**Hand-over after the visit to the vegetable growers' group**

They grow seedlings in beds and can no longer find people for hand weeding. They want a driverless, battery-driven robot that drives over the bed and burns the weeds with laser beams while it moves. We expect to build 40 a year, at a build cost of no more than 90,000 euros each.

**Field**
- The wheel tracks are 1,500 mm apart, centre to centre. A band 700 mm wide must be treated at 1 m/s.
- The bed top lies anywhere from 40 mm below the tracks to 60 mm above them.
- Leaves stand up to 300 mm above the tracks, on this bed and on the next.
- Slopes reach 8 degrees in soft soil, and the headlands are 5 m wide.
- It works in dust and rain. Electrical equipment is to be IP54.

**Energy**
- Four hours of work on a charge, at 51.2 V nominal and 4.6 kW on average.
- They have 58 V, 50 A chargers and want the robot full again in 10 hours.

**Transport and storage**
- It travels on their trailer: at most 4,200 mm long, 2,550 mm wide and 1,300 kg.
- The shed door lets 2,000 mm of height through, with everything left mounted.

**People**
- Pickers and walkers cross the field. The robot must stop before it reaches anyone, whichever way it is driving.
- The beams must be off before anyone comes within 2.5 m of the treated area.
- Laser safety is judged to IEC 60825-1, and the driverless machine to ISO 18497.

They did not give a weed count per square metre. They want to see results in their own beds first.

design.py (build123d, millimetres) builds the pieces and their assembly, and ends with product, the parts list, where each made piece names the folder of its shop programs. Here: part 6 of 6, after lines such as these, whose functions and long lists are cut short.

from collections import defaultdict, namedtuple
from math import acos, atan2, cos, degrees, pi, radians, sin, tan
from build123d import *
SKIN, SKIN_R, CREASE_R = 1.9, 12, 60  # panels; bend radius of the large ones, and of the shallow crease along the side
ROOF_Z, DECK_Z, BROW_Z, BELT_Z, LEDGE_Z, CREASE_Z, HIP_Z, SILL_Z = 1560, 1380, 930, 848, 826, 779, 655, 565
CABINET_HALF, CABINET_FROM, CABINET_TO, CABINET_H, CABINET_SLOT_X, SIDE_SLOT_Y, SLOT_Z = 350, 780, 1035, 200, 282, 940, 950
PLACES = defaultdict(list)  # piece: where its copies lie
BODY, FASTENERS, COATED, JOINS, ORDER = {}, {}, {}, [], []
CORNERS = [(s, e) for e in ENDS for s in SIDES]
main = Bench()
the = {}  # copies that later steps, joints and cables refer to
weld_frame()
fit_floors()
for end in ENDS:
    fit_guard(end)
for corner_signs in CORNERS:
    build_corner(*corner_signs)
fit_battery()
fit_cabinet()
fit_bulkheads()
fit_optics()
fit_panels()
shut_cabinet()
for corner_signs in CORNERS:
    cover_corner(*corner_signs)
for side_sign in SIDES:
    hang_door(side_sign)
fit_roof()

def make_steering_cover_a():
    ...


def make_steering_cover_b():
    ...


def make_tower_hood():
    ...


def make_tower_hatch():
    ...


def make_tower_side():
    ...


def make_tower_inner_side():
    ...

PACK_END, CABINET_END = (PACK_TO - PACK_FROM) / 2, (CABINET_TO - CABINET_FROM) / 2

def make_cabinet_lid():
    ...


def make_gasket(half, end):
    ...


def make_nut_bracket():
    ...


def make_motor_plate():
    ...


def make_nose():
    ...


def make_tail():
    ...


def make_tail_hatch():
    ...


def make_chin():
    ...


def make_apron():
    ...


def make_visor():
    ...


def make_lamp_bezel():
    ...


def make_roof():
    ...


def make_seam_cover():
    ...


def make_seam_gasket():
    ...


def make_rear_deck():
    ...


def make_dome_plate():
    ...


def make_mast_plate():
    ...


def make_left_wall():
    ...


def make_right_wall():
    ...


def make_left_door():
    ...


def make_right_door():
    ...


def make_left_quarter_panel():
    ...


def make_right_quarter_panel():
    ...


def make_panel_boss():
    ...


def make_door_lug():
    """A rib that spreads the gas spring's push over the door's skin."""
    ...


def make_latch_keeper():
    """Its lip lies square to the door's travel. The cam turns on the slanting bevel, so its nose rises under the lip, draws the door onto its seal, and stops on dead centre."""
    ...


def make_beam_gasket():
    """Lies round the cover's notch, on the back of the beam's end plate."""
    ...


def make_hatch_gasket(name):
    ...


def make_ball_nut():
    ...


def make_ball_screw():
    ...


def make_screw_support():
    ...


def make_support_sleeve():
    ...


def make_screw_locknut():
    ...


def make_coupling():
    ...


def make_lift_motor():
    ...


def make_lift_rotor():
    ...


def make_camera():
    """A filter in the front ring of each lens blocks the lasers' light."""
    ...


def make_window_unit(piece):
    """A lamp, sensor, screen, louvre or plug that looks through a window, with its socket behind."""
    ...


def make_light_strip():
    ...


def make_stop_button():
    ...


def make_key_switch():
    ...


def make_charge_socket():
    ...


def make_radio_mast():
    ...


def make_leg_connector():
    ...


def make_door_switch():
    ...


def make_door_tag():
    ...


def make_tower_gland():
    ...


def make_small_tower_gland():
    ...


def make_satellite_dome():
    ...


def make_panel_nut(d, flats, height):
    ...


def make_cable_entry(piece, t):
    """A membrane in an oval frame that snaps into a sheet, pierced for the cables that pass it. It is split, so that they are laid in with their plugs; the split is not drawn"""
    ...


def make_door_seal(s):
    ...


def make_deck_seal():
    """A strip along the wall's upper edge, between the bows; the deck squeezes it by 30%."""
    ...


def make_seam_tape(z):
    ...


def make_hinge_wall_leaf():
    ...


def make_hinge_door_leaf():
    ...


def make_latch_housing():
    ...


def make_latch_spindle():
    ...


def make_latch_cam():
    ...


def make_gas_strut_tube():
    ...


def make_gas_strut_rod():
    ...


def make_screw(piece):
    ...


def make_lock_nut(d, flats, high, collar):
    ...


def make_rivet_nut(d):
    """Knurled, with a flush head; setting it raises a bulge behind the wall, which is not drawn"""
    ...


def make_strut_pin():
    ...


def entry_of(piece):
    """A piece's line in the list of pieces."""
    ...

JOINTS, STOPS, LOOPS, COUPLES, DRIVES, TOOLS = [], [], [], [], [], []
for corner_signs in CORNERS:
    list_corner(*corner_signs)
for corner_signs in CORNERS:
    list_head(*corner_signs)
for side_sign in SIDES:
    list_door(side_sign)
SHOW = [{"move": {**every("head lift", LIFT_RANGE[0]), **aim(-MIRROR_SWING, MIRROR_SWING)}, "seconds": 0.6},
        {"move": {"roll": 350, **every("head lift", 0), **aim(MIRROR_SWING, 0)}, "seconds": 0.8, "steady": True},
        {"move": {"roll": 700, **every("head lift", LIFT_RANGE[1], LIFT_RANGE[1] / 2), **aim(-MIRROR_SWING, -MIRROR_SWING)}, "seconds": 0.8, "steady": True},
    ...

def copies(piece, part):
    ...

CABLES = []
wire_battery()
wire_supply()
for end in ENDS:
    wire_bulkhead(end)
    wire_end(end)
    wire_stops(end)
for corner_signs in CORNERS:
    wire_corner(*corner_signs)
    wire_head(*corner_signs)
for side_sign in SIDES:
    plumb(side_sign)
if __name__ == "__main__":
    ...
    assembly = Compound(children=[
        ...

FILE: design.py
        *copies("Camera", make_camera()),  # Camera
        *copies("Nut bracket", make_nut_bracket()),  # Nut bracket
        *copies("Ball nut", make_ball_nut()),  # Ball nut
        *copies("Ball screw", make_ball_screw()),  # Ball screw
        *copies("Screw support", make_screw_support()),  # Screw support
        *copies("Support sleeve", make_support_sleeve()),  # Support sleeve
        *copies("Screw locknut", make_screw_locknut()),  # Screw locknut
        *copies("Coupling", make_coupling()),  # Coupling
        *copies("Motor plate", make_motor_plate()),  # Motor plate
        *copies("Lift motor", make_lift_motor()),  # Lift motor
        *copies("Lift rotor", make_lift_rotor()),  # Lift rotor
        *copies("Left wall", make_left_wall()),  # Left wall
        *copies("Latch keeper", make_latch_keeper()),  # Latch keeper
        *copies("Door switch", make_door_switch()),  # Door switch
        *copies("Deck seal", make_deck_seal()),  # Deck seal
        *copies("Right wall", make_right_wall()),  # Right wall
        *copies("Nose", make_nose()),  # Nose
        *copies("Chin", make_chin()),  # Chin
        *copies("Visor", make_visor()),  # Visor
        *copies("Lamp bezel", make_lamp_bezel()),  # Lamp bezel
        *copies("Head lamp", make_window_unit("Head lamp")),  # Head lamp
        *copies("Stereo camera", make_window_unit("Stereo camera")),  # Stereo camera
        *copies("Lidar", make_window_unit("Lidar")),  # Lidar
        *copies("Light strip", make_light_strip()),  # Light strip
        *copies("Left quarter panel", make_left_quarter_panel()),  # Left quarter panel
        *copies("Panel boss", make_panel_boss()),  # Panel boss
        *copies("Right quarter panel", make_right_quarter_panel()),  # Right quarter panel
        *copies("Tail", make_tail()),  # Tail
        *copies("Apron", make_apron()),  # Apron
        *copies("Tail hatch", make_tail_hatch()),  # Tail hatch
        *copies("Tail gasket", make_hatch_gasket("Tail")),  # Tail gasket
        *copies("Screen", make_window_unit("Screen")),  # Screen
        *copies("Tail lamp", make_window_unit("Tail lamp")),  # Tail lamp
        *copies("Stop button", make_stop_button()),  # Stop button
        *copies("Key switch", make_key_switch()),  # Key switch
        *copies("Charge socket", make_charge_socket()),  # Charge socket
        *copies("Gland nut", make_panel_nut(32, 36, 6)),  # Gland nut
        *copies("Leg cable entry", make_cable_entry("Leg cable entry", SKIN)),  # Leg cable entry
        *copies("Cabinet lid", make_cabinet_lid()),  # Cabinet lid
        *copies("Cabinet gasket", make_gasket(CABINET_HALF, CABINET_END)),  # Cabinet gasket
        *copies("Beam gasket", make_beam_gasket()),  # Beam gasket
        *copies("Steering cover B", make_steering_cover_b()),  # Steering cover B
        *copies("Tower hood", make_tower_hood()),  # Tower hood
        *copies("Tower side", make_tower_side()),  # Tower side
        *copies("Tower inner side", make_tower_inner_side()),  # Tower inner side
        *copies("Leg connector", make_leg_connector()),  # Leg connector
        *copies("Tower gland", make_tower_gland()),  # Tower gland
        *copies("Small tower gland", make_small_tower_gland()),  # Small tower gland
        *copies("Small gland nut", make_panel_nut(25, 30, 5)),  # Small gland nut
        *copies("Tower nut", make_panel_nut(40, 46, 6)),  # Tower nut
        *copies("Tower hatch", make_tower_hatch()),  # Tower hatch
        *copies("Tower gasket", make_hatch_gasket("Tower")),  # Tower gasket
        *copies("Steering cover A", make_steering_cover_a()),  # Steering cover A
        *copies("Left door seal", make_door_seal(1)),  # Left door seal
        *copies("Left door", make_left_door()),  # Left door
        *copies("Door lug", make_door_lug()),  # Door lug
        *copies("Door tag", make_door_tag()),  # Door tag
        *copies("Door pull", make_window_unit("Door pull")),  # Door pull
        *copies("Latch housing", make_latch_housing()),  # Latch housing
        *copies("Latch spindle", make_latch_spindle()),  # Latch spindle
        *copies("Latch cam", make_latch_cam()),  # Latch cam
        *copies("Hinge wall leaf", make_hinge_wall_leaf()),  # Hinge wall leaf
        *copies("Hinge door leaf", make_hinge_door_leaf()),  # Hinge door leaf
        *copies("Gas strut tube", make_gas_strut_tube()),  # Gas strut tube
        *copies("Gas strut rod", make_gas_strut_rod()),  # Gas strut rod
        *copies("Strut pin", make_strut_pin()),  # Strut pin
        *copies("Lock nut M8", make_lock_nut(8, 13, 6.8, 2.4)),  # Lock nut M8
        *copies("Rivet nut M5", make_rivet_nut(5)),  # Rivet nut M5
        *copies("Right door seal", make_door_seal(-1)),  # Right door seal
        *copies("Right door", make_right_door()),  # Right door
        *copies("Roof", make_roof()),  # Roof
        *copies("Dome plate", make_dome_plate()),  # Dome plate
        *copies("Satellite dome", make_satellite_dome()),  # Satellite dome
        *copies("Antenna nut", make_panel_nut(16, 22, 6)),  # Antenna nut
        *copies("Mast plate", make_mast_plate()),  # Mast plate
        *copies("Radio mast", make_radio_mast()),  # Radio mast
        *copies("Rear deck", make_rear_deck()),  # Rear deck
        *copies("Air inlet", make_window_unit("Air inlet")),  # Air inlet
        *copies("Seam cover", make_seam_cover()),  # Seam cover
        *copies("Seam gasket", make_seam_gasket()),  # Seam gasket
        *copies("Roof seam tape", make_seam_tape(ROOF_Z)),  # Roof seam tape
        *copies("Deck seam tape", make_seam_tape(DECK_Z)),  # Deck seam tape
        *copies("Hex bolt M12x20", make_screw("Hex bolt M12x20")),  # Hex bolt M12x20
        *copies("Set screw M5x8", make_screw("Set screw M5x8")),  # Set screw M5x8
        *copies("Set screw M5x12", make_screw("Set screw M5x12")),  # Set screw M5x12
        *copies("Set screw M6x8", make_screw("Set screw M6x8")),  # Set screw M6x8
        *copies("Cap screw M3x8", make_screw("Cap screw M3x8")),  # Cap screw M3x8
        *copies("Cap screw M4x12", make_screw("Cap screw M4x12")),  # Cap screw M4x12
        *copies("Cap screw M4x16", make_screw("Cap screw M4x16")),  # Cap screw M4x16
        *copies("Cap screw M5x16", make_screw("Cap screw M5x16")),  # Cap screw M5x16
        *copies("Cap screw M5x18", make_screw("Cap screw M5x18")),  # Cap screw M5x18
        *copies("Cap screw M5x25", make_screw("Cap screw M5x25")),  # Cap screw M5x25
        *copies("Cap screw M5x35", make_screw("Cap screw M5x35")),  # Cap screw M5x35
        *copies("Cap screw M6x10", make_screw("Cap screw M6x10")),  # Cap screw M6x10
        *copies("Cap screw M6x16", make_screw("Cap screw M6x16")),  # Cap screw M6x16
        *copies("Cap screw M6x20", make_screw("Cap screw M6x20")),  # Cap screw M6x20
        *copies("Cap screw M6x25", make_screw("Cap screw M6x25")),  # Cap screw M6x25
        *copies("Cap screw M6x30", make_screw("Cap screw M6x30")),  # Cap screw M6x30
        *copies("Cap screw M6x40", make_screw("Cap screw M6x40")),  # Cap screw M6x40
        *copies("Cap screw M8x16", make_screw("Cap screw M8x16")),  # Cap screw M8x16
        *copies("Cap screw M10x25", make_screw("Cap screw M10x25")),  # Cap screw M10x25
        *copies("Cap screw M10x55", make_screw("Cap screw M10x55")),  # Cap screw M10x55
        *copies("Cap screw M12x25", make_screw("Cap screw M12x25")),  # Cap screw M12x25
        *copies("Button screw M3x6", make_screw("Button screw M3x6")),  # Button screw M3x6
        *copies("Button screw M4x8", make_screw("Button screw M4x8")),  # Button screw M4x8
        *copies("Button screw M4x10", make_screw("Button screw M4x10")),  # Button screw M4x10
        *copies("Button screw M4x12", make_screw("Button screw M4x12")),  # Button screw M4x12
        *copies("Button screw M4x35", make_screw("Button screw M4x35")),  # Button screw M4x35
        *copies("Button screw M5x10", make_screw("Button screw M5x10")),  # Button screw M5x10
        *copies("Button screw M5x12", make_screw("Button screw M5x12")),  # Button screw M5x12
        *copies("Button screw M5x16", make_screw("Button screw M5x16")),  # Button screw M5x16
        *copies("Button screw M5x20", make_screw("Button screw M5x20")),  # Button screw M5x20
        *copies("Button screw M6x12", make_screw("Button screw M6x12")),  # Button screw M6x12
        *copies("Button screw M6x16", make_screw("Button screw M6x16")),  # Button screw M6x16
        *copies("Button screw M6x20", make_screw("Button screw M6x20")),  # Button screw M6x20
    ])
    product = {
        "name": "Autonomous laser weeding robot",
        "yearly": 40,
        "pieces": {piece: entry_of(piece) for piece in PLACES},
        "bodies": {body: [copy for copy in BODY if BODY[copy] == body] for body in dict.fromkeys(BODY.values())},
        "joins": JOINS,
        "joints": JOINTS,
        "stops": STOPS,
        "loops": LOOPS,
        "couples": COUPLES,
        "rolls": {"along": [0, -1, 0], "wheels": [[the["corner", s, e]["name"] + " wheel", the["corner", s, e]["tyre"]] for s, e in CORNERS]},
        "drives": DRIVES,
        "tools": TOOLS,
        "cables": CABLES,
        "order": ORDER,
        "show": SHOW,
        "spec": {"grams": 1_150_000,
                 "ip": 54,  # of the battery box, the cabinet and the units outside; lasers and scanners stand in the glazed, filtered bay
                 "volts": 51.2, "watts": 4600, "run_hours": 4},  # the mean while weeding at 1 m/s; 90% of 20.5 kWh
    }
